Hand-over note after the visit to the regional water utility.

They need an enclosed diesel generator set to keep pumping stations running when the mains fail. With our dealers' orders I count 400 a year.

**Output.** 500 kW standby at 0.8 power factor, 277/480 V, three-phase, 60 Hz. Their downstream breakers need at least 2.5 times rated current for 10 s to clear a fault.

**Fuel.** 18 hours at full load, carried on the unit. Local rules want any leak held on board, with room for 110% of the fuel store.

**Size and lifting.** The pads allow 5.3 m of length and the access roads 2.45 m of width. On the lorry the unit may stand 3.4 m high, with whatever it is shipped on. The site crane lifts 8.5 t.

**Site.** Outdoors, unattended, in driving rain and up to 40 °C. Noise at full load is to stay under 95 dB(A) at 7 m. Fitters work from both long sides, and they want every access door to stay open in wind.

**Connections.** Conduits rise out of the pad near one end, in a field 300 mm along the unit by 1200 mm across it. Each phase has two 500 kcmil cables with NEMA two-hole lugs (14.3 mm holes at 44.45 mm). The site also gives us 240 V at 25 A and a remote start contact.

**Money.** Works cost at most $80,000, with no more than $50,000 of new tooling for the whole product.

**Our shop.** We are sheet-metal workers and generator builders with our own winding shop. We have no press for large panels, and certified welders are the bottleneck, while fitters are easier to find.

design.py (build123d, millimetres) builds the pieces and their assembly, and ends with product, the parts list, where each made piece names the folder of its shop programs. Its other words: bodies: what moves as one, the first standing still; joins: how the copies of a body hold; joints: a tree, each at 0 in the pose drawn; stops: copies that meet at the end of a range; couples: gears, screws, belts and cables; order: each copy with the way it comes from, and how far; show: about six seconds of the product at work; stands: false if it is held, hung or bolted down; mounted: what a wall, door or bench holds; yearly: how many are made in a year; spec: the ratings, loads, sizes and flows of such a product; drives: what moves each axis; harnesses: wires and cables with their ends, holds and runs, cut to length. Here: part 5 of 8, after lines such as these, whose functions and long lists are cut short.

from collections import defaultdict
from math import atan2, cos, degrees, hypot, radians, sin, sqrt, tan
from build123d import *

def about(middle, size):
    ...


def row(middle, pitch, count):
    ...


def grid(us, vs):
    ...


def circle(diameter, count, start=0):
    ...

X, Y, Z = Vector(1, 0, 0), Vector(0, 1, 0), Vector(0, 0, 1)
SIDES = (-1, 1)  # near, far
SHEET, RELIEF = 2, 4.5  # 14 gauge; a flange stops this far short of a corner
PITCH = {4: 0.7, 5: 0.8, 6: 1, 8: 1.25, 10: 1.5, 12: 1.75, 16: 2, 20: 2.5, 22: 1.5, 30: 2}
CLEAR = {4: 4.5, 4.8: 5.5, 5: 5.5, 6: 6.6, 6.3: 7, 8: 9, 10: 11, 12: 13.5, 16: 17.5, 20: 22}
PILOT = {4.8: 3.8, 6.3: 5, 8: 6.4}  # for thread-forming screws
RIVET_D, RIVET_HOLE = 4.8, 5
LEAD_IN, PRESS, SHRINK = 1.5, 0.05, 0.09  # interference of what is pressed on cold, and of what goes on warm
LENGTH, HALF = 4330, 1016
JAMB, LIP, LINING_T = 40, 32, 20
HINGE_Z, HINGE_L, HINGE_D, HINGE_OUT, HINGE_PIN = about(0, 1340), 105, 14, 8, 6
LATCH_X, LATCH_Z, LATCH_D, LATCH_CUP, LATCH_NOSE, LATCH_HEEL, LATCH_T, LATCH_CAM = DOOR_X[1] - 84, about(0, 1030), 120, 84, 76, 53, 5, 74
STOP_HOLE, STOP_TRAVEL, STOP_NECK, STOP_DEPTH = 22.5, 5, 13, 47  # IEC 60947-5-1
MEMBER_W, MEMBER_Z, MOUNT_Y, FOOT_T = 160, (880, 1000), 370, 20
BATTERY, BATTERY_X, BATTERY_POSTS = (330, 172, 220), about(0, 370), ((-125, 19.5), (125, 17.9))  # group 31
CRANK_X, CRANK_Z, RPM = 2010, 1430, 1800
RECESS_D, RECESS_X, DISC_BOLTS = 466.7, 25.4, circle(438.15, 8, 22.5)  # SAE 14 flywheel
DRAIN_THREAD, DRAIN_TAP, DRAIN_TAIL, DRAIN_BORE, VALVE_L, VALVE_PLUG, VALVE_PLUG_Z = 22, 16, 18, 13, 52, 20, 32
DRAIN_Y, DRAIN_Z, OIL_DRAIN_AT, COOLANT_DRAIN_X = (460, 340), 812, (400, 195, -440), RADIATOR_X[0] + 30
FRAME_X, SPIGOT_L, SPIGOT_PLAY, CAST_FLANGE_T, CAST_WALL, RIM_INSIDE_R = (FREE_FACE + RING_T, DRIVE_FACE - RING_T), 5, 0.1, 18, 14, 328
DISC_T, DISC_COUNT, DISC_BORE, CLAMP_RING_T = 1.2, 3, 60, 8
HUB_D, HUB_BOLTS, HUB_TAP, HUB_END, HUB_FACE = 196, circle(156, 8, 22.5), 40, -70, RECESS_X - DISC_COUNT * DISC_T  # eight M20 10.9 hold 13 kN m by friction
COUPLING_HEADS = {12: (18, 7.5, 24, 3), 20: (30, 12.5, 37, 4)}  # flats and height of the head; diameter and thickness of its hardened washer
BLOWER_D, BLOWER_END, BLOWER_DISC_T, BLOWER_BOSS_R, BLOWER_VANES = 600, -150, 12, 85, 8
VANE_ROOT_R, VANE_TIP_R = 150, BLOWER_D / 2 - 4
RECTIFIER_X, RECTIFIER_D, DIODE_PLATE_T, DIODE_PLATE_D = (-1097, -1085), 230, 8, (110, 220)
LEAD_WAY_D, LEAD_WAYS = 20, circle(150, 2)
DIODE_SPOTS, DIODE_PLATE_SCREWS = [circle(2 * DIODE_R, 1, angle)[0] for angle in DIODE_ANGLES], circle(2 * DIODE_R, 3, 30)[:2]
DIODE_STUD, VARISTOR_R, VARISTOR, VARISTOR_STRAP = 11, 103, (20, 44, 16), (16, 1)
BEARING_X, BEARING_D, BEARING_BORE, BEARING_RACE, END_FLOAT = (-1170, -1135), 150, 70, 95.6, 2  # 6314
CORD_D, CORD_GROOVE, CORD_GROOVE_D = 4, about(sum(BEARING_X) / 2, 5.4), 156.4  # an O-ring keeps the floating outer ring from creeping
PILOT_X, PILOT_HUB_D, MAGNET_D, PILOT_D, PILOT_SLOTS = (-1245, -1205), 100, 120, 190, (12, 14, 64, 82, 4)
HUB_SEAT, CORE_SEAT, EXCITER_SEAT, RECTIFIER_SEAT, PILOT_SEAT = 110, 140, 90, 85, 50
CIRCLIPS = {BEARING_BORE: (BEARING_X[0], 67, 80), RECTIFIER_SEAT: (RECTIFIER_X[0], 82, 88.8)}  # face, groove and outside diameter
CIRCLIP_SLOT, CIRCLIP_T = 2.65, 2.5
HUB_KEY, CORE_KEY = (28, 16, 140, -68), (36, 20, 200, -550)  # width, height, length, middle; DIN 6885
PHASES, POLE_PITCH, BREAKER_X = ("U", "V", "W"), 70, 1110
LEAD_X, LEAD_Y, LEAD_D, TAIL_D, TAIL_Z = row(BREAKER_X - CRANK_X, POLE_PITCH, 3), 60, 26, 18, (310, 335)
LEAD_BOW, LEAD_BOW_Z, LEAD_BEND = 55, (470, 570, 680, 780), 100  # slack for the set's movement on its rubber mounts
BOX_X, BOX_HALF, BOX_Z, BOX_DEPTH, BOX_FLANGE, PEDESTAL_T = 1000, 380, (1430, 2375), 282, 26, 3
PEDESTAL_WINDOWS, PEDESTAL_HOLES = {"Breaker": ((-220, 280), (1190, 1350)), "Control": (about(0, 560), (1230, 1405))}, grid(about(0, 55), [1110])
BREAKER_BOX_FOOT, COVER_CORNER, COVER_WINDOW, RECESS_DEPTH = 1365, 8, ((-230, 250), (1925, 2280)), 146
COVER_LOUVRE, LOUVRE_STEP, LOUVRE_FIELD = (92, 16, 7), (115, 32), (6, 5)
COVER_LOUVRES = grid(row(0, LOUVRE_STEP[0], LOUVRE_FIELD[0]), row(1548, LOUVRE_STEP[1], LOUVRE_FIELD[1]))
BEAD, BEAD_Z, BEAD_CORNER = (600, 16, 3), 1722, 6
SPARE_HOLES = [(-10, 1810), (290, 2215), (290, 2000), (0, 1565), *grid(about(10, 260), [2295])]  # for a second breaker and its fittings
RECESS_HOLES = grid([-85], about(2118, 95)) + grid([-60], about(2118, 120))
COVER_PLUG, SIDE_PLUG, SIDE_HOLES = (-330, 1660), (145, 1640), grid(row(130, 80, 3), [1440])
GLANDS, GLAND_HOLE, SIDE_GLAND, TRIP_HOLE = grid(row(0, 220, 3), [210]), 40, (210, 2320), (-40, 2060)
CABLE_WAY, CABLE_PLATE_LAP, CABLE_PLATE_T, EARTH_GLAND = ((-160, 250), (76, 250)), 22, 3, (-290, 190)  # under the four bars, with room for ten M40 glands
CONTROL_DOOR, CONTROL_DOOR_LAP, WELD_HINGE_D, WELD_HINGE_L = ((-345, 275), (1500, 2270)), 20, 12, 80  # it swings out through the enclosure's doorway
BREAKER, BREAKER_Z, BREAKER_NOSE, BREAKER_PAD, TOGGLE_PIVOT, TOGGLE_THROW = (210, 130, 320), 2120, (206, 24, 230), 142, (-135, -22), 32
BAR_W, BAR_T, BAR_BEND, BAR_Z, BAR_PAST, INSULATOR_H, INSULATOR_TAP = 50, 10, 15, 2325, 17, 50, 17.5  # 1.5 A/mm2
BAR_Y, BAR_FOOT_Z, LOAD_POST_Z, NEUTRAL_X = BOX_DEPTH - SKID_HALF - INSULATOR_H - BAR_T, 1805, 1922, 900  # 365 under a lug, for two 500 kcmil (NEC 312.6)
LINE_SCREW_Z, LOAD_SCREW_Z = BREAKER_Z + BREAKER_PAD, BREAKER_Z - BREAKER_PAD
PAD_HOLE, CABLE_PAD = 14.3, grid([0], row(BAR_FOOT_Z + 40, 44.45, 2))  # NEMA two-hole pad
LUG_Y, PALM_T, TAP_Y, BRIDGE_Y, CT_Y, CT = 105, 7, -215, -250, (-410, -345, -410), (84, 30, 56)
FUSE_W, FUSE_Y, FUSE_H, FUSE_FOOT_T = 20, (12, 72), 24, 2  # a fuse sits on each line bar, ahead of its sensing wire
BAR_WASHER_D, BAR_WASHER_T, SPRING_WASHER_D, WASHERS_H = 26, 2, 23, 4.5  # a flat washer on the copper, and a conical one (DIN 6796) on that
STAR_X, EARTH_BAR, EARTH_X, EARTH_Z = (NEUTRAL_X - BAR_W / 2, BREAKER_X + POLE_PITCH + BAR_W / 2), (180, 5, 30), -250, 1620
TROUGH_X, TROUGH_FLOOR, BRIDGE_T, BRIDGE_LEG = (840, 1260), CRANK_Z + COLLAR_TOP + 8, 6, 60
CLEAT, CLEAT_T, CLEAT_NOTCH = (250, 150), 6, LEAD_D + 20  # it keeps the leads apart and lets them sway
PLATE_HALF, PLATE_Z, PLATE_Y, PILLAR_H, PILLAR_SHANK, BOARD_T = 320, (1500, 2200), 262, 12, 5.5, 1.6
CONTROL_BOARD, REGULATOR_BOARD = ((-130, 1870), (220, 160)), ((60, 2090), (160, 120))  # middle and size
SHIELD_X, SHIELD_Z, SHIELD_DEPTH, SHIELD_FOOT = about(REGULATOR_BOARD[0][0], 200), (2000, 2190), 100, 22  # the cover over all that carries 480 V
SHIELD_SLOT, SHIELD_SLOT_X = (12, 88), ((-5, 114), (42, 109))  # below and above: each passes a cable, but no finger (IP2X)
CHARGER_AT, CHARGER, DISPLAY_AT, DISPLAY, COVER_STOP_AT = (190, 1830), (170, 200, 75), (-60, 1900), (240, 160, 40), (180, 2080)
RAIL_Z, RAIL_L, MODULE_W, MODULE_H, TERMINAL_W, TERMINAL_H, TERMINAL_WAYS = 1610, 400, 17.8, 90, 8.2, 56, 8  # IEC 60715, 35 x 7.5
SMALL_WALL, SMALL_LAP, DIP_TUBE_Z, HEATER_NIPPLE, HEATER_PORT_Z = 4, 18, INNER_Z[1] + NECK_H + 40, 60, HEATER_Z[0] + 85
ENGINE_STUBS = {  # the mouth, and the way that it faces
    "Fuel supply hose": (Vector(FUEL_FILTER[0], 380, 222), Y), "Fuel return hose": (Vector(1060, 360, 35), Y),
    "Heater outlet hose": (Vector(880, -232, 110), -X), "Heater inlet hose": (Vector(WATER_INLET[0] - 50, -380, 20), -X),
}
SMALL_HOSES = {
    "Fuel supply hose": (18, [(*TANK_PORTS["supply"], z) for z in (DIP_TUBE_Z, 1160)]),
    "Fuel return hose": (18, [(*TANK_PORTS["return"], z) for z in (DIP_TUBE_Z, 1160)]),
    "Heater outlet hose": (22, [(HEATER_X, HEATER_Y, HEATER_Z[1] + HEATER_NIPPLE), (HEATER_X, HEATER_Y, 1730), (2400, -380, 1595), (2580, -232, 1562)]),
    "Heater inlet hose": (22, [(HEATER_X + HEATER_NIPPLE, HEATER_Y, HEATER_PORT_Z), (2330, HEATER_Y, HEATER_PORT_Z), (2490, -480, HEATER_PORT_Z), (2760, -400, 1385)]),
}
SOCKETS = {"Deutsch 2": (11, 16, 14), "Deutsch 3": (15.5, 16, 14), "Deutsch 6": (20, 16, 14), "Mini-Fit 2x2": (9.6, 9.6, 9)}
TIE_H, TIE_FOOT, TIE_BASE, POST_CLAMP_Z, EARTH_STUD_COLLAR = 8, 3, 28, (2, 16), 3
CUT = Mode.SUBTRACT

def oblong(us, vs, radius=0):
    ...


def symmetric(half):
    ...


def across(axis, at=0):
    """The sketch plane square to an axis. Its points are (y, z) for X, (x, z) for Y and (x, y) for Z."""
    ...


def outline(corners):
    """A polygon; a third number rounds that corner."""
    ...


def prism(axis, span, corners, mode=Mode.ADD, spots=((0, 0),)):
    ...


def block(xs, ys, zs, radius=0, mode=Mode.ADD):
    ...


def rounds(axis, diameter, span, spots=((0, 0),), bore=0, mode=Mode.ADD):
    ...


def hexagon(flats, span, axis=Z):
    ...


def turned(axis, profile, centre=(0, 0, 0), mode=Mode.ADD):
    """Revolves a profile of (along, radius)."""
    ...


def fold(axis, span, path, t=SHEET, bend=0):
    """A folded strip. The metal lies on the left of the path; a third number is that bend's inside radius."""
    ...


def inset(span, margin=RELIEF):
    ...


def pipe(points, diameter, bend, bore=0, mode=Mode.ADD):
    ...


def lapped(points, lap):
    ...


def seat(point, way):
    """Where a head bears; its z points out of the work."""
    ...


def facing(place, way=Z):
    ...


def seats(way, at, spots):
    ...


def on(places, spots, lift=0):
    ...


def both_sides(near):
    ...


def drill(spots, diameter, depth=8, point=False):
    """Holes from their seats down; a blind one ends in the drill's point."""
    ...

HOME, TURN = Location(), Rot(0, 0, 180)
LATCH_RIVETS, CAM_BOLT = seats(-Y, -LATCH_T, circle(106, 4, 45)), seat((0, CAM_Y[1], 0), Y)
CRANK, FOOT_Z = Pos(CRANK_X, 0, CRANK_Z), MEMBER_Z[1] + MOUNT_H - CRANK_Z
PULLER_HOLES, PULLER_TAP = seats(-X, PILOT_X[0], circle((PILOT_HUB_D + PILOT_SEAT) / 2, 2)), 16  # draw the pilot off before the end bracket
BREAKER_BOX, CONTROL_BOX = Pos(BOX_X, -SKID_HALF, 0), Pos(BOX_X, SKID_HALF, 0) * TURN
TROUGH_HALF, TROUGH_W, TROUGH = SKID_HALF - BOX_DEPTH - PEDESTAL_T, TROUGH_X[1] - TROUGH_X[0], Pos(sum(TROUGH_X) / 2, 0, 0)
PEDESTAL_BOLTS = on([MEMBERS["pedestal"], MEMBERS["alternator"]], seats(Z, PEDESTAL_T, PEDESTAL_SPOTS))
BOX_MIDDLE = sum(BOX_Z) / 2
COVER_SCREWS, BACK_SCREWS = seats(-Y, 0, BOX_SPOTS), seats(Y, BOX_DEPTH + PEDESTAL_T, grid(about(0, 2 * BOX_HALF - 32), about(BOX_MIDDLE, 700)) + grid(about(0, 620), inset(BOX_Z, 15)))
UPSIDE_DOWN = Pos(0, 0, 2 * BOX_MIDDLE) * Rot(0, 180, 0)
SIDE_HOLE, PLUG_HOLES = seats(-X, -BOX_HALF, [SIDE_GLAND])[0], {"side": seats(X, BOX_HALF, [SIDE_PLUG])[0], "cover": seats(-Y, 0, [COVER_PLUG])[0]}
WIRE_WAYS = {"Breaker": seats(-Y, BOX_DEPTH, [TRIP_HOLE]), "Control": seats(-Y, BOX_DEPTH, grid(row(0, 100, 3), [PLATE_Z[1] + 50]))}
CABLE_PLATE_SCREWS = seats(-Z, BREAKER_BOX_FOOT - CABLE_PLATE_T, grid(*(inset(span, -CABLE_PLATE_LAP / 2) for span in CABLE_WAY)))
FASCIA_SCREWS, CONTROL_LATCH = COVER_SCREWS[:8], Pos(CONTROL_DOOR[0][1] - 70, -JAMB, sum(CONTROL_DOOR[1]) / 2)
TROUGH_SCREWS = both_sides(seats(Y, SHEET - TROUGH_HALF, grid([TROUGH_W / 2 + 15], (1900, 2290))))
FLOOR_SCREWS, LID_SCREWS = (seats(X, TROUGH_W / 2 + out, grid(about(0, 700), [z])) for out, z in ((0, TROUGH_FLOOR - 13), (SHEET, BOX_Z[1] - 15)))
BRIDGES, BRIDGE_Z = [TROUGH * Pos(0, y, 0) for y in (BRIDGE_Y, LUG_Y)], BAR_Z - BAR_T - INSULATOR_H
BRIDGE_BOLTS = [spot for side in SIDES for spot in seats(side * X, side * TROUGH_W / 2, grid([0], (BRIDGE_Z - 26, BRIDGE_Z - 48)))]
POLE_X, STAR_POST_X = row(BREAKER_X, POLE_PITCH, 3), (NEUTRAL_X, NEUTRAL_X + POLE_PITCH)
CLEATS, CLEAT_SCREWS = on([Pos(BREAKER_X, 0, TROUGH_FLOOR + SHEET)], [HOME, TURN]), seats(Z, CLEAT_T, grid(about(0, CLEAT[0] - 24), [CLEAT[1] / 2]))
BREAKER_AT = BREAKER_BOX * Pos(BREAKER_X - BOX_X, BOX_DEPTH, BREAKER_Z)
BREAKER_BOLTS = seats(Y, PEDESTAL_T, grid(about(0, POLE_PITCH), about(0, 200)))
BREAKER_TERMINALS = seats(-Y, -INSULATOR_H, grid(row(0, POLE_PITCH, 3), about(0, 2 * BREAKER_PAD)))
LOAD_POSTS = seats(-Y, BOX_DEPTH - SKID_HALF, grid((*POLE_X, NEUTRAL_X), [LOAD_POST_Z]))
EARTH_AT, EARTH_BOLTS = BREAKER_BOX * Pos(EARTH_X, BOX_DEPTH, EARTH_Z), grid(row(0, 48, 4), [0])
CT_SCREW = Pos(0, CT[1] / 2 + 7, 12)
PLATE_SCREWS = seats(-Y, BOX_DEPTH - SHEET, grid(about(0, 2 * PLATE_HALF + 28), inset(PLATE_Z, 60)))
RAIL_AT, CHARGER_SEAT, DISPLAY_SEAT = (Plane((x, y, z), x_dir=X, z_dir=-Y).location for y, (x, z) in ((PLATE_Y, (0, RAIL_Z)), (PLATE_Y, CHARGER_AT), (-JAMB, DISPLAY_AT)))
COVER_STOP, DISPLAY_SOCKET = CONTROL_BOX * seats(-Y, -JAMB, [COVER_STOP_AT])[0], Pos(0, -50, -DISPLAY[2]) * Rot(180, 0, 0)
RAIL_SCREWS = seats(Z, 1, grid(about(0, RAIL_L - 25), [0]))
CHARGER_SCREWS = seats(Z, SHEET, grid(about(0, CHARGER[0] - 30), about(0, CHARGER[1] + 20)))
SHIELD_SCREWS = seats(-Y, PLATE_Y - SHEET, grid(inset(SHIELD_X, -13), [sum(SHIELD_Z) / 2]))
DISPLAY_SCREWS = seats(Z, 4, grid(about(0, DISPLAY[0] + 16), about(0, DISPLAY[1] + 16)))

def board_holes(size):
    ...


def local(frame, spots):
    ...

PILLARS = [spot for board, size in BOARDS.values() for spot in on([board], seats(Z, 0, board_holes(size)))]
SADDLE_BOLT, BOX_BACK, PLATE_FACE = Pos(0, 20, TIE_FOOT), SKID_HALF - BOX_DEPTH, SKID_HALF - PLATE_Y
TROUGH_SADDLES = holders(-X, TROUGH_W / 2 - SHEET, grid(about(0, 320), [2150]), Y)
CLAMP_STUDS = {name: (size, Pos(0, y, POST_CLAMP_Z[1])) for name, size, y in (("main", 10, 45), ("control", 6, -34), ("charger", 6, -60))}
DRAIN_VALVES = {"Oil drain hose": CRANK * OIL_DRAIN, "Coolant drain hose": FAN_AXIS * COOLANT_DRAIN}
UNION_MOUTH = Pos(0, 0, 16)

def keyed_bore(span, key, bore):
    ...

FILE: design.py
def make_coupling_disc():
    with BuildPart() as disc:
        rounds(X, RECESS_D - SPIGOT_PLAY, (0, DISC_T), bore=DISC_BORE)  # SAE 14
        rounds(X, CLEAR[12], (0, DISC_T), DISC_BOLTS, mode=CUT)
        rounds(X, 20.3, (0, DISC_T), HUB_BOLTS, mode=CUT)
    return disc.part


def make_disc_clamp_ring():
    with BuildPart() as ring:
        rounds(X, HUB_D + 10, (0, CLAMP_RING_T), bore=DISC_BORE + 40)
        rounds(X, CLEAR[20], (0, CLAMP_RING_T), HUB_BOLTS, mode=CUT)
    return ring.part


def blower_wheel():
    back = HUB_END - BLOWER_DISC_T
    turned(X, [(HUB_END, 0), (HUB_END, BLOWER_D / 2), (back, BLOWER_D / 2), (back, BLOWER_BOSS_R + 2, 8), (BLOWER_END, BLOWER_BOSS_R), (BLOWER_END, 0)])
    flank = [(back + 2, 12, 0), (back, 12, 0), (back, 5, 4), (BLOWER_END + 4, 3, 0)]
    vane = (Plane.XY.offset(VANE_ROOT_R) * outline(flank + [(x, -y, r) for x, y, r in flank[::-1]])).face()
    for turn in (Rot(360 * i / BLOWER_VANES, 0, 0) for i in range(BLOWER_VANES)):
        extrude(turn * vane, amount=VANE_TIP_R - VANE_ROOT_R, dir=facing(turn))
    for root, lean in ((VANE_ROOT_R, 1), (VANE_TIP_R, -1)):
        turned(X, [(back, root + lean), (BLOWER_END, root + 6 * lean), (BLOWER_END, root - 2 * lean), (back, root - 2 * lean)], mode=CUT)


def hub_bore(span, bore):
    r = bore / 2
    return [(span[0], r + LEAD_IN), (span[0] + LEAD_IN, r), (span[1] - LEAD_IN, r), (span[1], r + LEAD_IN)]


def make_blower():
    span = (BLOWER_END, HUB_END)
    with BuildPart() as blower:
        blower_wheel()
        turned(X, [(BLOWER_END, 0), *hub_bore(span, HUB_SEAT), (HUB_END, 0)], mode=CUT)
        keyed_bore(span, HUB_KEY, HUB_SEAT)
    return blower.part


def make_rectifier_disc():
    with BuildPart() as disc:
        rounds(X, RECTIFIER_D, RECTIFIER_X, bore=RECTIFIER_SEAT)
        rounds(X, 6, RECTIFIER_X, [(y, side * z) for y, z in DIODE_PLATE_SCREWS for side in SIDES], mode=CUT)
        rounds(X, CLEAR[10], RECTIFIER_X, [(y, side * z) for y, z in DIODE_SPOTS for side in SIDES], mode=CUT)  # clear of the diodes' studs
        rounds(X, LEAD_WAY_D, RECTIFIER_X, LEAD_WAYS, mode=CUT)
    return disc.part


def make_diode_plate():
    span, (bore, outside) = (-DIODE_PLATE_T, 0), DIODE_PLATE_D
    with BuildPart() as plate:
        rounds(X, outside, span, bore=bore)
        block(span, about(0, outside), (-outside, 14), mode=CUT)
        rounds(X, 8, span, DIODE_SPOTS, mode=CUT)
        rounds(X, CLEAR[6], span, DIODE_PLATE_SCREWS, mode=CUT)
    return plate.part


def make_forward_diode():
    with BuildPart() as diode:
        hexagon(17, (0, 4))
        turned(Z, [(-DIODE_STUD, 0), (-DIODE_STUD, 4), (0, 4), (0, 7), (10, 7), (10, 2), (16, 2), (16, 0)])
    return diode.part


def make_reverse_diode():
    return make_forward_diode()


def make_varistor():
    """Bridges the two diode plates; each of its straps lies under a plate's screw."""
    (y, z), (strap, thickness), (depth, length, height) = DIODE_PLATE_SCREWS[1], VARISTOR_STRAP, VARISTOR
    with BuildPart() as varistor:
        prism(X, (-height, 0), oblong(about(-VARISTOR_R, depth), about(0, length), 4))
        for side in SIDES:
            prism(X, (-thickness, 0), oblong(about(5 - VARISTOR_R, 8), sorted((side * 16, side * z))))
            prism(X, (-thickness, 0), oblong((1 - VARISTOR_R, y + strap / 2), about(side * z, strap), 6))
        rounds(X, CLEAR[6], (-thickness, 0), [(y, z), (y, -z)], mode=CUT)
    return varistor.part


def plain_ring(span, outside, bore):
    with BuildPart() as ring:
        rounds(X, outside, span, bore=bore)
    return ring.part


def bearing_ring(outside, bore):
    with BuildPart() as ring:
        rounds(Z, outside, (0, BEARING_X[1] - BEARING_X[0]), bore=bore)
    return ring.part


def make_bearing_inner_ring():
    return bearing_ring(BEARING_RACE, BEARING_BORE)


def make_bearing_outer_ring():
    return bearing_ring(BEARING_D, BEARING_RACE + 0.6)


def make_bearing_o_ring():
    with BuildPart() as ring:
        Torus((BEARING_D + CORD_GROOVE_D) / 4, CORD_D / 2)
    return ring.part


def make_circlip(size=BEARING_BORE):
    face, groove, outside = CIRCLIPS[size]
    with BuildPart() as clip:
        rounds(X, outside, (face - CIRCLIP_T, face), bore=groove)
        block((face - CIRCLIP_T, face), about(0, 8), (0, size), mode=CUT)
    return clip.part


def make_rectifier_circlip():
    return make_circlip(RECTIFIER_SEAT)


def make_pilot_hub():
    with BuildPart() as hub:
        rounds(X, PILOT_HUB_D, PILOT_X, bore=PILOT_SEAT)
        chamfer(hub.edges().filter_by(GeomType.CIRCLE), LEAD_IN)
        drill(PULLER_HOLES, 8, PULLER_TAP)
        drill(PULLER_HOLES, 6.8, PULLER_TAP + 5, point=True)
    return hub.part


def make_pilot_magnet():
    return plain_ring(PILOT_X, MAGNET_D, PILOT_HUB_D + 0.1)


# Pedestal and boxes


def pedestal_side(box, window):
    back, foot, t = BOX_DEPTH + PEDESTAL_T, MEMBER_Z[1], PEDESTAL_T
    fold(Z, (foot + 20, BOX_Z[1]), symmetric([(-BOX_HALF, BOX_DEPTH + 40), (-BOX_HALF, BOX_DEPTH)]), t)
    fold(X, inset((-BOX_HALF, BOX_HALF), 2.5 * t), [(back - 63, foot), (back, foot), (back, foot + 40)], t)
    prism(Y, (BOX_DEPTH, back), oblong(*window, 15), CUT)
    drill(local(box, PEDESTAL_BOLTS), CLEAR[12])
    drill(BACK_SCREWS, CLEAR[4.8])
    drill(local(box, on([TROUGH, TROUGH * TURN], TROUGH_SCREWS)), 5)


def make_breaker_pedestal_side():
    with BuildPart() as side:
        pedestal_side(BREAKER_BOX, PEDESTAL_WINDOWS["Breaker"])
        drill(seats(-Y, BOX_DEPTH, PEDESTAL_HOLES), CLEAR[12])
        prism(Y, about(BOX_DEPTH, 10), oblong([x - BOX_X for x in inset(TROUGH_X, 8)], (BAR_Z - 50, BAR_Z + 35), 8), CUT)
        drill(local(BREAKER_BOX, on([BREAKER_AT], BREAKER_BOLTS)), CLEAR[8])
        drill(local(BREAKER_BOX, LOAD_POSTS), CLEAR[10])
        drill(WIRE_WAYS["Breaker"], GLAND_HOLE)
        drill(local(BREAKER_BOX, on([EARTH_AT], seats(-Y, 0, EARTH_BOLTS))), CLEAR[8])
    return side.part


def make_control_pedestal_side():
    with BuildPart() as side:
        pedestal_side(CONTROL_BOX, PEDESTAL_WINDOWS["Control"])
        drill(PLATE_SCREWS, 5)
        drill(WIRE_WAYS["Control"], GLAND_HOLE)
    return side.part


def box_channel(axis, span, face, inward):
    path = [(face + inward * BOX_FLANGE, BOX_DEPTH), (face, BOX_DEPTH), (face, SHEET), (face + inward * BOX_FLANGE, SHEET)]
    fold(axis, span, path if axis == Z else [corner[::-1] for corner in path[::-1]])
    drill(COVER_SCREWS + BACK_SCREWS, PILOT[4.8])


def make_box_side(foot=BOX_Z[0]):
    with BuildPart() as side:
        box_channel(Z, (foot, BOX_Z[1]), -BOX_HALF, 1)
        drill([SIDE_HOLE], GLAND_HOLE)
    return side.part


def make_breaker_box_left_side():
    return make_box_side(BREAKER_BOX_FOOT)


def make_breaker_box_right_side():
    """Drawn upside down, as the left one."""
    with BuildPart() as side:
        box_channel(Z, (BOX_Z[0], 2 * BOX_MIDDLE - BREAKER_BOX_FOOT), -BOX_HALF, 1)
        drill([UPSIDE_DOWN * PLUG_HOLES["side"]], GLAND_HOLE)
        drill(on([UPSIDE_DOWN], seats(X, BOX_HALF, SIDE_HOLES)), CLEAR[4.8])
    return side.part


def make_box_end(glands=()):
    with BuildPart() as end:
        box_channel(X, inset((-BOX_HALF, BOX_HALF), BOX_FLANGE + 0.5), BOX_Z[0], 1)
        block(inset((-BOX_HALF, BOX_HALF), SHEET + 0.5), inset((SHEET, BOX_DEPTH), 6), (BOX_Z[0], BOX_Z[0] + SHEET))
        if glands:
            drill(seats(-Z, BOX_Z[0], glands), GLAND_HOLE)
    return end.part


def make_gland_plate():
    return make_box_end(GLANDS)


def make_breaker_box_floor():
    """A channel whose front shows below the cover."""
    foot, top = BREAKER_BOX_FOOT, BOX_Z[0] + BOX_FLANGE
    with BuildPart() as floor:
        fold(X, inset((-BOX_HALF, BOX_HALF), BOX_FLANGE + 0.5), [(SHEET, top), (SHEET, foot), (BOX_DEPTH, foot), (BOX_DEPTH, top)])
        block(inset((-BOX_HALF, BOX_HALF), SHEET + 0.5), inset((SHEET, BOX_DEPTH), 6), (foot, foot + SHEET))
        block(*CABLE_WAY, about(foot, 10), 10, CUT)
        drill(seats(-Z, foot, [EARTH_GLAND]), GLAND_HOLE)
        drill(COVER_SCREWS + BACK_SCREWS + CABLE_PLATE_SCREWS, PILOT[4.8])
    return floor.part


def make_load_cable_plate():
    """The installer punches it for his glands. It is aluminium, so that no steel rings a single phase."""
    with BuildPart() as plate:
        block(*(inset(span, -CABLE_PLATE_LAP) for span in CABLE_WAY), (BREAKER_BOX_FOOT - CABLE_PLATE_T, BREAKER_BOX_FOOT), 8)
        drill(CABLE_PLATE_SCREWS, CLEAR[4.8])
    return plate.part


def make_grommet(panel=SHEET):
    bore, hole = GLAND_HOLE / 2 - 4, GLAND_HOLE / 2
    with BuildPart() as grommet:
        turned(Z, [(3, bore), (3, hole + 4, 1.5), (0, hole + 4), (0, hole), (-panel, hole), (-panel, hole + 2), (-panel - 4, hole), (-panel - 4, bore)])
    return grommet.part


def make_blind_plug():
    with BuildPart() as plug:
        add(make_grommet())
        rounds(Z, GLAND_HOLE - 4, (0, 2.5))
    return plug.part


def make_breaker_box_cover():
    (length, width, rise), (bead_l, bead_w, bead_h) = COVER_LOUVRE, BEAD
    hood = Solid.make_loft([(across(Y, -h) * outline(oblong(about(0, length - 2 * h), (-width / 2, top)))).wire() for h, top in ((0, width / 2), (rise, 0.01 - width / 2))], True)
    bead = Solid.make_loft([(across(Y, h - bead_h) * outline(oblong(about(0, bead_l + 2 * h), about(BEAD_Z, bead_w + 2 * h), BEAD_CORNER + h))).wire() for h in (0, bead_h)], True)
    forms = [bead, *(Pos(x, 0, z) * hood for x, z in COVER_LOUVRES)]
    with BuildPart() as cover:
        prism(Y, (0, SHEET), oblong((-BOX_HALF, BOX_HALF), BOX_Z, COVER_CORNER))
        prism(Y, (0, SHEET), oblong(*COVER_WINDOW), CUT)
        drill([PLUG_HOLES["cover"]], GLAND_HOLE)
        drill(COVER_SCREWS + seats(-Y, 0, SPARE_HOLES), CLEAR[4.8])
        add(forms)
        add([Pos(0, SHEET, 0) * form for form in forms], mode=CUT)
    return cover.part


def make_breaker_recess():
    (left, right), (low, high), floor = *(inset(span, -SHEET) for span in COVER_WINDOW), RECESS_DEPTH + SHEET
    with BuildPart() as recess:
        fold(Z, inset((low, high)), [(right, SHEET), (right, floor), (left, floor), (left, SHEET)])
        fold(X, inset((left, right)), [(SHEET, low), (floor, low), (floor, high), (SHEET, high)])
        prism(Y, about(floor, 10), oblong(about(BREAKER_X - BOX_X, BREAKER_NOSE[0] + 3), about(BREAKER_Z, BREAKER_NOSE[2] + 3), 2), CUT)
        rounds(Y, CLEAR[5], about(floor, 10), RECESS_HOLES, mode=CUT)
    return recess.part


def make_control_box_cover():
    with BuildPart() as cover:
        prism(Y, (0, SHEET), oblong((-BOX_HALF, BOX_HALF), BOX_Z, COVER_CORNER))
        prism(Y, (0, SHEET), oblong(*(inset(span, CONTROL_DOOR_LAP) for span in CONTROL_DOOR), COVER_CORNER), CUT)
        drill(FASCIA_SCREWS, CLEAR[4.8])
    return cover.part


def make_control_door():
    (left, right), (low, high) = CONTROL_DOOR
    with BuildPart() as door:
        fold(Z, inset((low, high)), [(left, 0), (left, -JAMB), (right, -JAMB), (right, 0)])
        fold(X, inset((left, right)), [(0, high), (-JAMB, high), (-JAMB, low), (0, low)])
        prism(Y, about(-JAMB, 10), oblong(*(about(middle, size + 1) for middle, size in zip(DISPLAY_AT, DISPLAY)), 2), CUT)
        drill(on([DISPLAY_SEAT], DISPLAY_SCREWS), PILOT[4.8])
        drill(seats(-Y, -JAMB, [COVER_STOP_AT]), STOP_HOLE)
        drill([seat(CONTROL_LATCH.position, -Y)], LATCH_CUP + 1)
        drill(on([CONTROL_LATCH], LATCH_RIVETS), RIVET_HOLE)
    return door.part


def make_weld_hinge_pin():
    half = WELD_HINGE_L / 2
    with BuildPart() as barrel:
        turned(Z, [(-half, 0), (-half, WELD_HINGE_D / 2 - 0.5, 3), (0, WELD_HINGE_D / 2 - 0.5), (0, HINGE_PIN / 2), (half - 10, HINGE_PIN / 2), (half - 10, 0)])
        block(about(0, 5), (0, WELD_HINGE_D / 2), (4 - half, 0))
    return barrel.part


def make_weld_hinge_socket():
    half = WELD_HINGE_L / 2
    with BuildPart() as barrel:
        turned(Z, [(0, 0), (0, WELD_HINGE_D / 2 - 0.5), (half, WELD_HINGE_D / 2 - 0.5, 3), (half, 0)])
        block((0, WELD_HINGE_D / 2), about(0, 5), (0, half - 4))
        rounds(Z, HINGE_PIN + 0.1, (0, half - 8), mode=CUT)
    return barrel.part


def make_trough_wall():
    face = TROUGH_W / 2 - SHEET
    with BuildPart() as wall:
        fold(Z, (TROUGH_FLOOR - 25, BOX_Z[1] - SHEET - 3), [(face + 30, TROUGH_HALF), (face, TROUGH_HALF), (face, -TROUGH_HALF), (face + 30, -TROUGH_HALF)])
        drill(TROUGH_SCREWS + FLOOR_SCREWS, CLEAR[4.8])
        drill(LID_SCREWS, PILOT[4.8])
        drill(on(TROUGH_SADDLES, [SADDLE_BOLT]), PILOT[6.3])
        drill(both_sides(local(TROUGH, on(BRIDGES, BRIDGE_BOLTS))), CLEAR[6])
    return wall.part


def make_terminal_trough():
    side, top = TROUGH_W / 2 - SHEET, TROUGH_FLOOR + SHEET
    with BuildPart() as floor:
        fold(Y, about(0, 2 * TROUGH_HALF - 1), symmetric([(side, top - 27), (side, top)]))
        block(about(BREAKER_X - TROUGH.position.X, CLEAT[0] - 64), about(0, 2 * LUG_Y + 50), about(top, 10), 10, CUT)
        drill(on([HOME, TURN], FLOOR_SCREWS), PILOT[4.8])
        drill(local(TROUGH, on(CLEATS, CLEAT_SCREWS)), PILOT[4.8], 12)
    return floor.part


def make_trough_lid():
    side, top = TROUGH_W / 2 + SHEET, BOX_Z[1]
    with BuildPart() as lid:
        fold(Y, inset((-TROUGH_HALF, TROUGH_HALF)), symmetric([(side, top - 27), (side, top)]))
        drill(on([HOME, TURN], LID_SCREWS), CLEAR[4.8])
    return lid.part


# Bars and breaker


def make_stator_lead():
    top, reach = BAR_Z - BAR_T - CRANK_Z, LUG_Y - LEAD_Y
    with BuildPart() as lead:
        pipe([(0, 0, TAIL_Z[0]), *((0, y, z) for y, z in zip((0, LEAD_BOW, LEAD_BOW, 0), LEAD_BOW_Z)), (0, 0, top)], LEAD_D, LEAD_BEND)
        block(about(0, 36), (0, reach + 18), (top - PALM_T, top), 8)
        rounds(Z, TAIL_D, TAIL_Z, mode=CUT)
        drill([Pos(0, reach, top)], 10.5)
    return lead.part


def make_lead_cleat():
    with BuildPart() as cleat:
        block(about(0, CLEAT[0]), (0, CLEAT[1]), (0, CLEAT_T))
        with BuildSketch():
            with GridLocations(POLE_PITCH, 0, len(PHASES), 1):
                SlotCenterToCenter(2 * LEAD_Y, CLEAT_NOTCH, rotation=90)
        extrude(amount=CLEAT_T, mode=CUT)
        drill(CLEAT_SCREWS, CLEAR[4.8])
    return cleat.part

def make_bar_bridge():
    side = TROUGH_W / 2 - SHEET
    with BuildPart() as bridge:
        fold(Y, about(0, BAR_W), symmetric([(side, BRIDGE_Z - BRIDGE_LEG), (side, BRIDGE_Z)]), BRIDGE_T)
        drill(BRIDGE_BOLTS, 6)
        drill(local(TROUGH, seats(Z, BRIDGE_Z, grid((*STAR_POST_X, *POLE_X), [0]))), CLEAR[10])
    return bridge.part


def make_busbar_insulator():
    with BuildPart() as post:
        turned(Z, [(0, 0), (0, 18), (14, 21), (INSULATOR_H - 14, 21), (INSULATOR_H, 18), (INSULATOR_H, 0)])
        hexagon(43.3, (14, INSULATOR_H - 14))
        drill([Pos(0, 0, INSULATOR_H), Rot(180, 0, 0)], 10, INSULATOR_TAP)
    return post.part


def bent_bar(foot, top, end):
    fold(X, about(0, BAR_W), [(end, top), (BAR_Y, top, BAR_BEND), (BAR_Y, foot)], BAR_T)
    drill([Pos(0, TAP_Y, top)], 6, BAR_T)


def make_line_bar():
    with BuildPart() as bar:
        bent_bar(LINE_SCREW_Z - BAR_PAST, BAR_Z, BAR_W / 2 - LUG_Y)
        drill(seats(Z, BAR_Z, grid([0], (BRIDGE_Y, -LUG_Y))) + seats(-Y, BAR_Y, [(0, LINE_SCREW_Z)]), CLEAR[10], BAR_T)
    return bar.part


def make_neutral_bar():
    with BuildPart() as bar:
        bent_bar(BAR_FOOT_Z, BAR_Z + BAR_T, LUG_Y + BAR_W / 2)
        drill([Pos(0, LUG_Y, BAR_Z + BAR_T), *seats(-Y, BAR_Y, [(0, LOAD_POST_Z)])], CLEAR[10], BAR_T)
        drill(seats(-Y, BAR_Y, CABLE_PAD), PAD_HOLE, BAR_T)
    return bar.part


def make_load_bar():
    with BuildPart() as bar:
        block(about(0, BAR_W), (0, BAR_T), (BAR_FOOT_Z, LOAD_SCREW_Z + BAR_PAST))
        drill(seats(-Y, 0, grid([0], (LOAD_POST_Z, LOAD_SCREW_Z))), CLEAR[10], BAR_T)
        drill(seats(-Y, 0, CABLE_PAD), PAD_HOLE, BAR_T)
    return bar.part


def make_star_bar():
    with BuildPart() as bar:
        block(STAR_X, about(0, BAR_W), (-BAR_T, 0))
        drill(seats(Z, 0, grid((*STAR_POST_X, *POLE_X), [0])), CLEAR[10], BAR_T)
    return bar.part


def make_earth_bar():
    length, thickness, height = EARTH_BAR
    with BuildPart() as bar:
        block(about(0, length), (-thickness, 0), about(0, height))
        drill(seats(-Y, -thickness, EARTH_BOLTS), CLEAR[8])
    return bar.part


def make_current_transformer():
    width, thickness, height = CT
    with BuildPart() as case:
        prism(Y, about(0, thickness), oblong(about(0, width), about(-BAR_T / 2, height), 12))
        block(about(0, BAR_W + 10), (0, thickness / 2 + 14), (-BAR_T - 5, 8))
        block(about(0, BAR_W + 0.5), about(0, 80), (-BAR_T, 0.5), mode=CUT)
        drill([CT_SCREW], 5, 12)
    return case.part


def make_sensing_fuse():
    with BuildPart() as holder:
        block(about(0, FUSE_W), (-FUSE_W / 2, FUSE_Y[1]), (0, FUSE_FOOT_T), 3)
        block(about(0, FUSE_W), FUSE_Y, (0, FUSE_H), 3)
        drill([Pos(0, 0, FUSE_FOOT_T)], CLEAR[6])
    return holder.part


def make_breaker():
    (width, depth, height), (nose_w, nose_d, nose_h), (y, z) = BREAKER, BREAKER_NOSE, TOGGLE_PIVOT
    face = -depth - nose_d
    with BuildPart() as case:
        block(about(0, width), (-INSULATOR_H, 0), about(0, height))
        block(about(0, width), (-depth, 0), about(0, nose_h + 10))
        prism(Y, (-depth + 30, 0), oblong(about(0, 8), about(0, height)), spots=grid(about(0, POLE_PITCH), [0]))
        prism(Y, (face, -depth), oblong(about(0, nose_w), about(0, nose_h), 5))
        prism(Y, (face - 6, face), oblong(about(0, 66), about(z, 120), 4))
        prism(Y, (face, face + 1), oblong(about(0, 1.5), about(0, nose_h)), CUT, grid(about(0, POLE_PITCH + 2), [0]))
        block(about(0, 36.1), (face - 6, y + 16), about(z, 64), mode=CUT)
        rounds(X, 8.1, about(0, 50), [TOGGLE_PIVOT], mode=CUT)
        rounds(Y, 12, (face, face + 3), [(-80, -5)], mode=CUT)
        drill(BREAKER_TERMINALS, 10, 20)
        drill(BREAKER_BOLTS, 8, 20)
    return case.part


def make_breaker_toggle():
    y, z = TOGGLE_PIVOT
    with BuildPart() as toggle:
        extrude(Pos(0, y, z) * Rot(TOGGLE_THROW / 2, 0, 0) * (Plane.YZ * outline([(10, -12, 5), (10, 12, 5), (-62, 8, 4), (-62, -8, 4)])), amount=18, both=True)
        rounds(X, 8, about(0, 48), [TOGGLE_PIVOT])
    return toggle.part


# Controls


def make_control_plate():
    with BuildPart() as plate:
        fold(Z, PLATE_Z, symmetric([(-PLATE_HALF - 26, BOX_DEPTH - SHEET), (-PLATE_HALF, BOX_DEPTH - SHEET), (-PLATE_HALF, PLATE_Y)]))
        drill(PLATE_SCREWS, CLEAR[5])
        drill(on([RAIL_AT], RAIL_SCREWS) + on([CHARGER_SEAT], CHARGER_SCREWS) + SHIELD_SCREWS, PILOT[4.8])
        drill(PILLARS, PILLAR_SHANK, 20)
    return plate.part


def bare_board(size):
    with BuildPart() as board:
        block(about(0, size[0]), about(0, size[1]), (0, BOARD_T))
        rounds(Z, CLEAR[4], (0, BOARD_T), board_holes(size), mode=CUT)
    return board.part


def make_control_board():
    return bare_board(CONTROL_BOARD[1])


def make_regulator_board():
    return bare_board(REGULATOR_BOARD[1])


def make_regulator_cover():
    (left, right), (low, high), face, foot = SHIELD_X, SHIELD_Z, PLATE_Y - SHIELD_DEPTH, PLATE_Y - SHEET
    with BuildPart() as cover:
        fold(Z, inset(SHIELD_Z), [(left - SHIELD_FOOT, foot), (left, foot), (left, face), (right, face), (right, foot), (right + SHIELD_FOOT, foot)])
        fold(X, inset(SHIELD_X), [(foot, high), (face, high), (face, low), (foot, low)])
        for z, xs in zip(SHIELD_Z, SHIELD_SLOT_X):
            prism(Z, about(z, 10), oblong(about(0, SHIELD_SLOT[0]), (-SHIELD_SLOT[1], 10), 5), CUT, grid(xs, [PLATE_Y]))
        drill(SHIELD_SCREWS, CLEAR[4.8])
    return cover.part


def make_board_pillar():
    with BuildPart() as pillar:
        hexagon(7, (-PILLAR_H, 0))
        rounds(Z, PILLAR_SHANK + PRESS, (-PILLAR_H - SHEET, -PILLAR_H))
        drill([HOME], 4, 8)
    return pillar.part


def make_mounting_rail():
    with BuildPart() as rail:
        prism(X, about(0, RAIL_L), symmetric([(13.5, 0), (13.5, 6.5), (17.5, 6.5), (17.5, 7.5), (12.5, 7.5), (12.5, 1)]))
        drill(RAIL_SCREWS, 5.3)
    return rail.part


def rail_device(pitch, side, poles):
    """Its foot hooks behind the lips of the 35 mm rail."""
    foot = [(17.65, 7.5), (17.65, 6.3), (16.5, 6.3), (17.65, 3)]
    with BuildPart() as device:
        prism(X, about(0, poles * pitch), symmetric(foot + side))
        drill(seats(Z, side[1][1], grid(row(0, pitch, poles), about(0, 2 * side[1][0] - 20))), 5, 6)
    return device.part


def modular_breaker(poles):
    return rail_device(MODULE_W, [(MODULE_H / 2, 3), (MODULE_H / 2, 51.5), (22.5, 51.5), (22.5, 75), (5, 75), (4, 84)], poles)


def make_mains_breaker():
    return modular_breaker(2)


def make_battery_breaker():
    return modular_breaker(1)


def make_terminal_strip():
    return rail_device(TERMINAL_W, [(TERMINAL_H / 2, 3), (TERMINAL_H / 2, 40), (12, 40), (10, 47)], TERMINAL_WAYS)


def make_battery_charger():
    width, height, depth = CHARGER
    with BuildPart() as charger:
        block(about(0, width), about(0, height + 40), (0, SHEET), 5)
        block(about(0, width), about(0, height), (0, depth), 4)
        prism(Z, (depth - 10, depth), oblong(about(0, 8), about(0, height)), CUT, grid(row(0, 13, 12), [0]))
        drill(CHARGER_SCREWS, CLEAR[4.8])
    return charger.part


def make_display():
    width, height, depth = DISPLAY
    with BuildPart() as display:
        block(about(0, width + 32), about(0, height + 32), (0, 4), 8)
        block(about(0, width), about(0, height), (-depth, 0), 3)
        block(about(0, 150), (-15, 65), (3, 4), 2, CUT)
        rounds(Z, 20, (4, 5.5), grid(row(0, 36, 6), [-50]))
        drill(DISPLAY_SCREWS, CLEAR[4.8])
        socket(DISPLAY_SOCKET, "Mini-Fit 2x2")
    return display.part


# Small hoses, terminals and cable holders


def hose_way(name):
    mouth, way = ENGINE_STUBS[name]
    return lapped([*SMALL_HOSES[name][1], *(CRANK.position + mouth + way * out for out in (130 if way == Y else 70, 0))], SMALL_LAP)


def small_hose(name):
    bore = SMALL_HOSES[name][0]
    with BuildPart() as hose:
        pipe(hose_way(name), bore + 2 * SMALL_WALL, 120 if name.startswith("Fuel") else 55, bore)
    return hose.part


def make_fuel_supply_hose():
    return small_hose("Fuel supply hose")


def make_fuel_return_hose():
    return small_hose("Fuel return hose")


def make_heater_outlet_hose():
    return small_hose("Heater outlet hose")


def make_heater_inlet_hose():
    return small_hose("Heater inlet hose")


def drain_way(name):
    valve, y = DRAIN_VALVES[name], DRAIN_Y[list(DRAIN_VALVES).index(name)]
    x, _, z = start = tuple((valve * Pos(0, 0, VALVE_L)).position)
    bends = [(x, y, z), (x + 300, y, DRAIN_Z)] if name.startswith("Oil") else [(x, y, DRAIN_Z)]
    return [start, *bends, (LENGTH - SHEET - DRAIN_TAP, y, DRAIN_Z)]


def drain_hose(name):
    with BuildPart() as hose:
        pipe(drain_way(name), DRAIN_TAIL + 2 * SMALL_WALL, 120, DRAIN_TAIL)
    return hose.part


def make_oil_drain_hose():
    return drain_hose("Oil drain hose")


def make_coolant_drain_hose():
    return drain_hose("Coolant drain hose")


def make_drain_valve():
    with BuildPart() as valve:
        rounds(Z, DRAIN_THREAD, (2 - DRAIN_TAP, 0))
        hexagon(32, (0, 12))
        rounds(Z, 30, (12, VALVE_L))
        rounds(Z, DRAIN_TAIL, (VALVE_L, VALVE_L + SMALL_LAP))
        rounds(X, VALVE_PLUG + 6, (-17, 20), [(0, VALVE_PLUG_Z)])
        Hole(DRAIN_BORE / 2)
        rounds(X, VALVE_PLUG + 0.1, (-13, 20), [(0, VALVE_PLUG_Z)], mode=CUT)
    return valve.part


def make_drain_valve_plug():
    """Its port lies across the passage; a quarter turn opens it."""
    with BuildPart() as plug:
        rounds(X, VALVE_PLUG, (-12.9, 26), [(0, VALVE_PLUG_Z)])
        prism(Z, about(VALVE_PLUG_Z, 8), oblong((24, 40), about(0, 56), 5))
        rounds(Y, DRAIN_BORE, about(0, 2 * VALVE_PLUG), [(0, VALVE_PLUG_Z)], mode=CUT)
    return plug.part


def make_drain_union():
    with BuildPart() as union:
        hexagon(32, (0, UNION_MOUTH.position.Z))
        rounds(Z, DRAIN_THREAD, (-DRAIN_TAP, 0))
        rounds(Z, DRAIN_TAIL, (-DRAIN_TAP - SMALL_LAP, -DRAIN_TAP))
        Hole(DRAIN_BORE / 2)
        drill([UNION_MOUTH], 16, 14)
    return union.part


def make_union_nut():
    with BuildPart() as nut:
        hexagon(30, (-SHEET - 8, -SHEET))
        Hole(DRAIN_THREAD / 2)
    return nut.part


def make_union_plug():
    with BuildPart() as plug:
        hexagon(22, (0, 8))
        rounds(Z, 16, (-12, 0))
    return plug.part


def socket(spot, kind):
    width, height, depth = SOCKETS[kind]
    extrude(spot * outline(oblong(about(0, width + 0.4), about(0, height + 0.4))), amount=depth, dir=-facing(spot), mode=CUT)
    extrude(spot * Pos(0, 0, -1) * outline(oblong(about(0, 2), about(0, 2))), amount=depth, dir=-facing(spot))  # key


def stud(spot, size):
    """A terminal stud, with its nut over the room for a cable lug."""
    add(spot * Solid.make_cylinder(size / 2, 1.6 * size))
    extrude(spot * Pos(0, 0, 0.3 * size) * outline(circle(1.8 * size, 6)), amount=0.8 * size, dir=facing(spot))


def make_earth_stud():
    with BuildPart() as post:
        rounds(Z, 14, (-EARTH_STUD_COLLAR, 0))
        stud(HOME, 6)
    return post.part


def post_clamp(post, *studs):
    """Its slit and pinch bolt are not drawn"""
    low, high = POST_CLAMP_Z
    with BuildPart() as clamp:
        block(about(0, 32), (CLAMP_STUDS[studs[-1]][1].position.Y - 12, 61), POST_CLAMP_Z, 10)
        turned(Z, [(low, 0), (low, post / 2 - low / 18), (high, post / 2 - high / 18), (high, 0)], mode=CUT)
        for size, spot in map(CLAMP_STUDS.get, studs):
            stud(spot, size)
    return clamp.part


def make_plus_clamp():
    return post_clamp(BATTERY_POSTS[0][1], "main", "control", "charger")


def make_minus_clamp():
    return post_clamp(BATTERY_POSTS[1][1], "main", "control")


def tie_bridge():
    block(about(0, 16), about(0, 8), (0, TIE_H))
    block(about(0, 9), about(0, 8), (TIE_FOOT, TIE_H - 2), mode=CUT)


def make_tie_base():
    with BuildPart() as base:
        block(about(0, TIE_BASE), about(0, TIE_BASE), (0, TIE_FOOT), 3)
        tie_bridge()
    return base.part


def make_tie_saddle():
    with BuildPart() as saddle:
        block(about(0, 20), (-8, 30), (0, TIE_FOOT), 5)
        tie_bridge()
        drill([SADDLE_BOLT], CLEAR[6])
    return saddle.part


# Where each copy stands, in the order of assembly

PLACES, JOINS, PIECES = defaultdict(list), [], {}


def place(name, spots=HOME):
    """Sets copies of a piece, and gives their names."""
    before = len(PLACES[name])
    PLACES[name] += spots if isinstance(spots, list) else [spots]
    return every(name)[before:]


def every(name):
    return [f"{name}-{i + 1}" for i in range(len(PLACES[name]))]


def copies(name, piece):
    return [spot * piece for spot in PLACES[name]]


def move(names, way=Z, travel=60, **more):
    return {"put": names, **more} if "path" in more or "in_place" in more else {"put": names, "from": way, "travel": travel, **more}


def put(name, spots=HOME, way=Z, travel=60, join=(), **more):
    """One step. join is the kind of join and the copies that each new copy is joined to."""
    names = place(name, spots)
    JOINS.extend([new, other, join[0]] for new in names for other in join[1:])
    return move(names, way, travel, **more)


def put_unit(names, spots=HOME, way=Z, travel=60, **more):
    return move([new for name in names for new in place(name, spots)], way, travel, **more)


def group(name, steps, way=Z, travel=60, **more):
    return [{"group": name, "steps": steps}, move([f"@{name}"], way, travel, **more)]


def members(steps):
    return [name for step in steps for name in (members(step["steps"]) if "group" in step else step["put"]) if name[0] != "@"]


def thread(size, spots, depth, male=False, pitch=None):
    return [{"male": male, "d": size, "pitch": pitch or PITCH[size], "from": spot.position, "to": spot.position - facing(spot) * depth} for spot in spots]


def bought(name, material, finish, grams, threads=(), **more):
    return {"bought": name, "material": material, "finish": finish, "grams": grams, **({"threads": threads} if threads else {}), **more}


def driven(name, entry, spots, travel, singly=False, then=()):
    """Fasteners go in along their axes, one step for each direction and side. then leads on to the open, as on the near side."""
    PIECES[name], ways, steps = entry, defaultdict(list), []
    for i, spot in enumerate(spots):
        ways[tuple(round(v, 6) + 0 for v in facing(spot)), spot.position.Y > 0, singly and i].append(spot)
    for (way, far, _), alike in ways.items():
        path = [Vector(way) * travel, *(leg - 2 * far * leg.Y * Y for leg in then)]
        steps.append(put(name, alike, path=path) if then else put(name, alike, way, travel))
    return steps


def steel_grams(size, length):
    return round(0.0062 * size**2 * (length + 3 * size), 1)


def behind(spots, grip):
    """Where the nuts of these bolts bear."""
    return on(spots, [Pos(0, 0, -grip) * Rot(180, 0, 0)])


def nuts(size, spots, **way_in):
    entry = bought(f"serrated flange nut M{size}, class 8, zinc plated, DIN 6923", "steel, class 8", "zinc steel", steel_grams(size, -size), thread(size, [Pos(0, 0, size)], size))
    return driven(f"Nut M{size}", entry, spots, 2 * size, **way_in)


def bolts(size, length, spots, grip=0, **way_in):
    """With a grip, each has a nut behind it."""
    entry = bought(f"serrated hex flange bolt M{size} x {length}, class 8.8, zinc plated, DIN 6921", "steel, class 8.8", "zinc steel", steel_grams(size, length), thread(size, [HOME], length, True))
    return driven(f"Bolt M{size}x{length}", entry, spots, length + 2, **way_in) + (nuts(size, behind(spots, grip), **way_in) if grip else [])


def bar_bolts(length, spots, grip=0, **way_in):
    """Their spring washers keep the pressure on a copper joint as it heats and cools."""
    washers = "zinc plated, with captive conical spring washer DIN 6796 and flat washer"
    bolt = bought(f"hex bolt M10 x {length}, class 8.8, {washers}", "steel, class 8.8", "zinc steel", steel_grams(10, length) + 10, thread(10, [HOME], length - WASHERS_H, True))
    nut = bought(f"hex nut M10, class 8, {washers}", "steel, class 8", "zinc steel", 24, thread(10, [Pos(0, 0, WASHERS_H + 8)], WASHERS_H + 8))
    return driven(f"Bar bolt M10x{length}", bolt, spots, length, **way_in) + (driven("Bar nut M10", nut, behind(spots, grip), 20, **way_in) if grip else [])


def coupling_bolts(size, length, spots, **way_in):
    """Their smooth washers leave the spring steel discs unmarked."""
    name = f"hex bolt M{size} x {length}, class 10.9, with captive hardened flat washer and thread-locking patch"
    entry = bought(name, "steel, class 10.9", "blackened steel", steel_grams(size, length), thread(size, [HOME], length - COUPLING_HEADS[size][3], True))
    return driven(f"Coupling bolt M{size}x{length}", entry, spots, length + 2, **way_in)


def panel_screws(size, spots, **way_in):
    entry = bought(f"hex flange tapping screw ST{size} x 19, stainless, DIN 6928", "stainless steel 304", "stainless steel", steel_grams(size, 16), thread(size, [HOME], 19, True, -2))
    return driven(f"Panel screw {size}x19", entry, spots, 21, **way_in)


def tapping_screws(spots, **way_in):
    return driven("Tapping screw 4.8x13", {"bought": "TAPPING 4.8x13"}, spots, 15, **way_in)


def button_screws(size, length, spots):
    return driven(f"Button screw M{size}x{length}", {"bought": f"ISO7380 M{size}x{length}"}, spots, length + 2)


def rivets(grip, spots):
    entry = bought(f"closed-end blind rivet 4.8 x {grip + 6}, stainless, grip {grip - 1} to {grip + 1}", "stainless steel 304", "stainless steel", 2.5, set=True)
    return driven(f"Blind rivet {grip}", entry, spots, grip + 7)
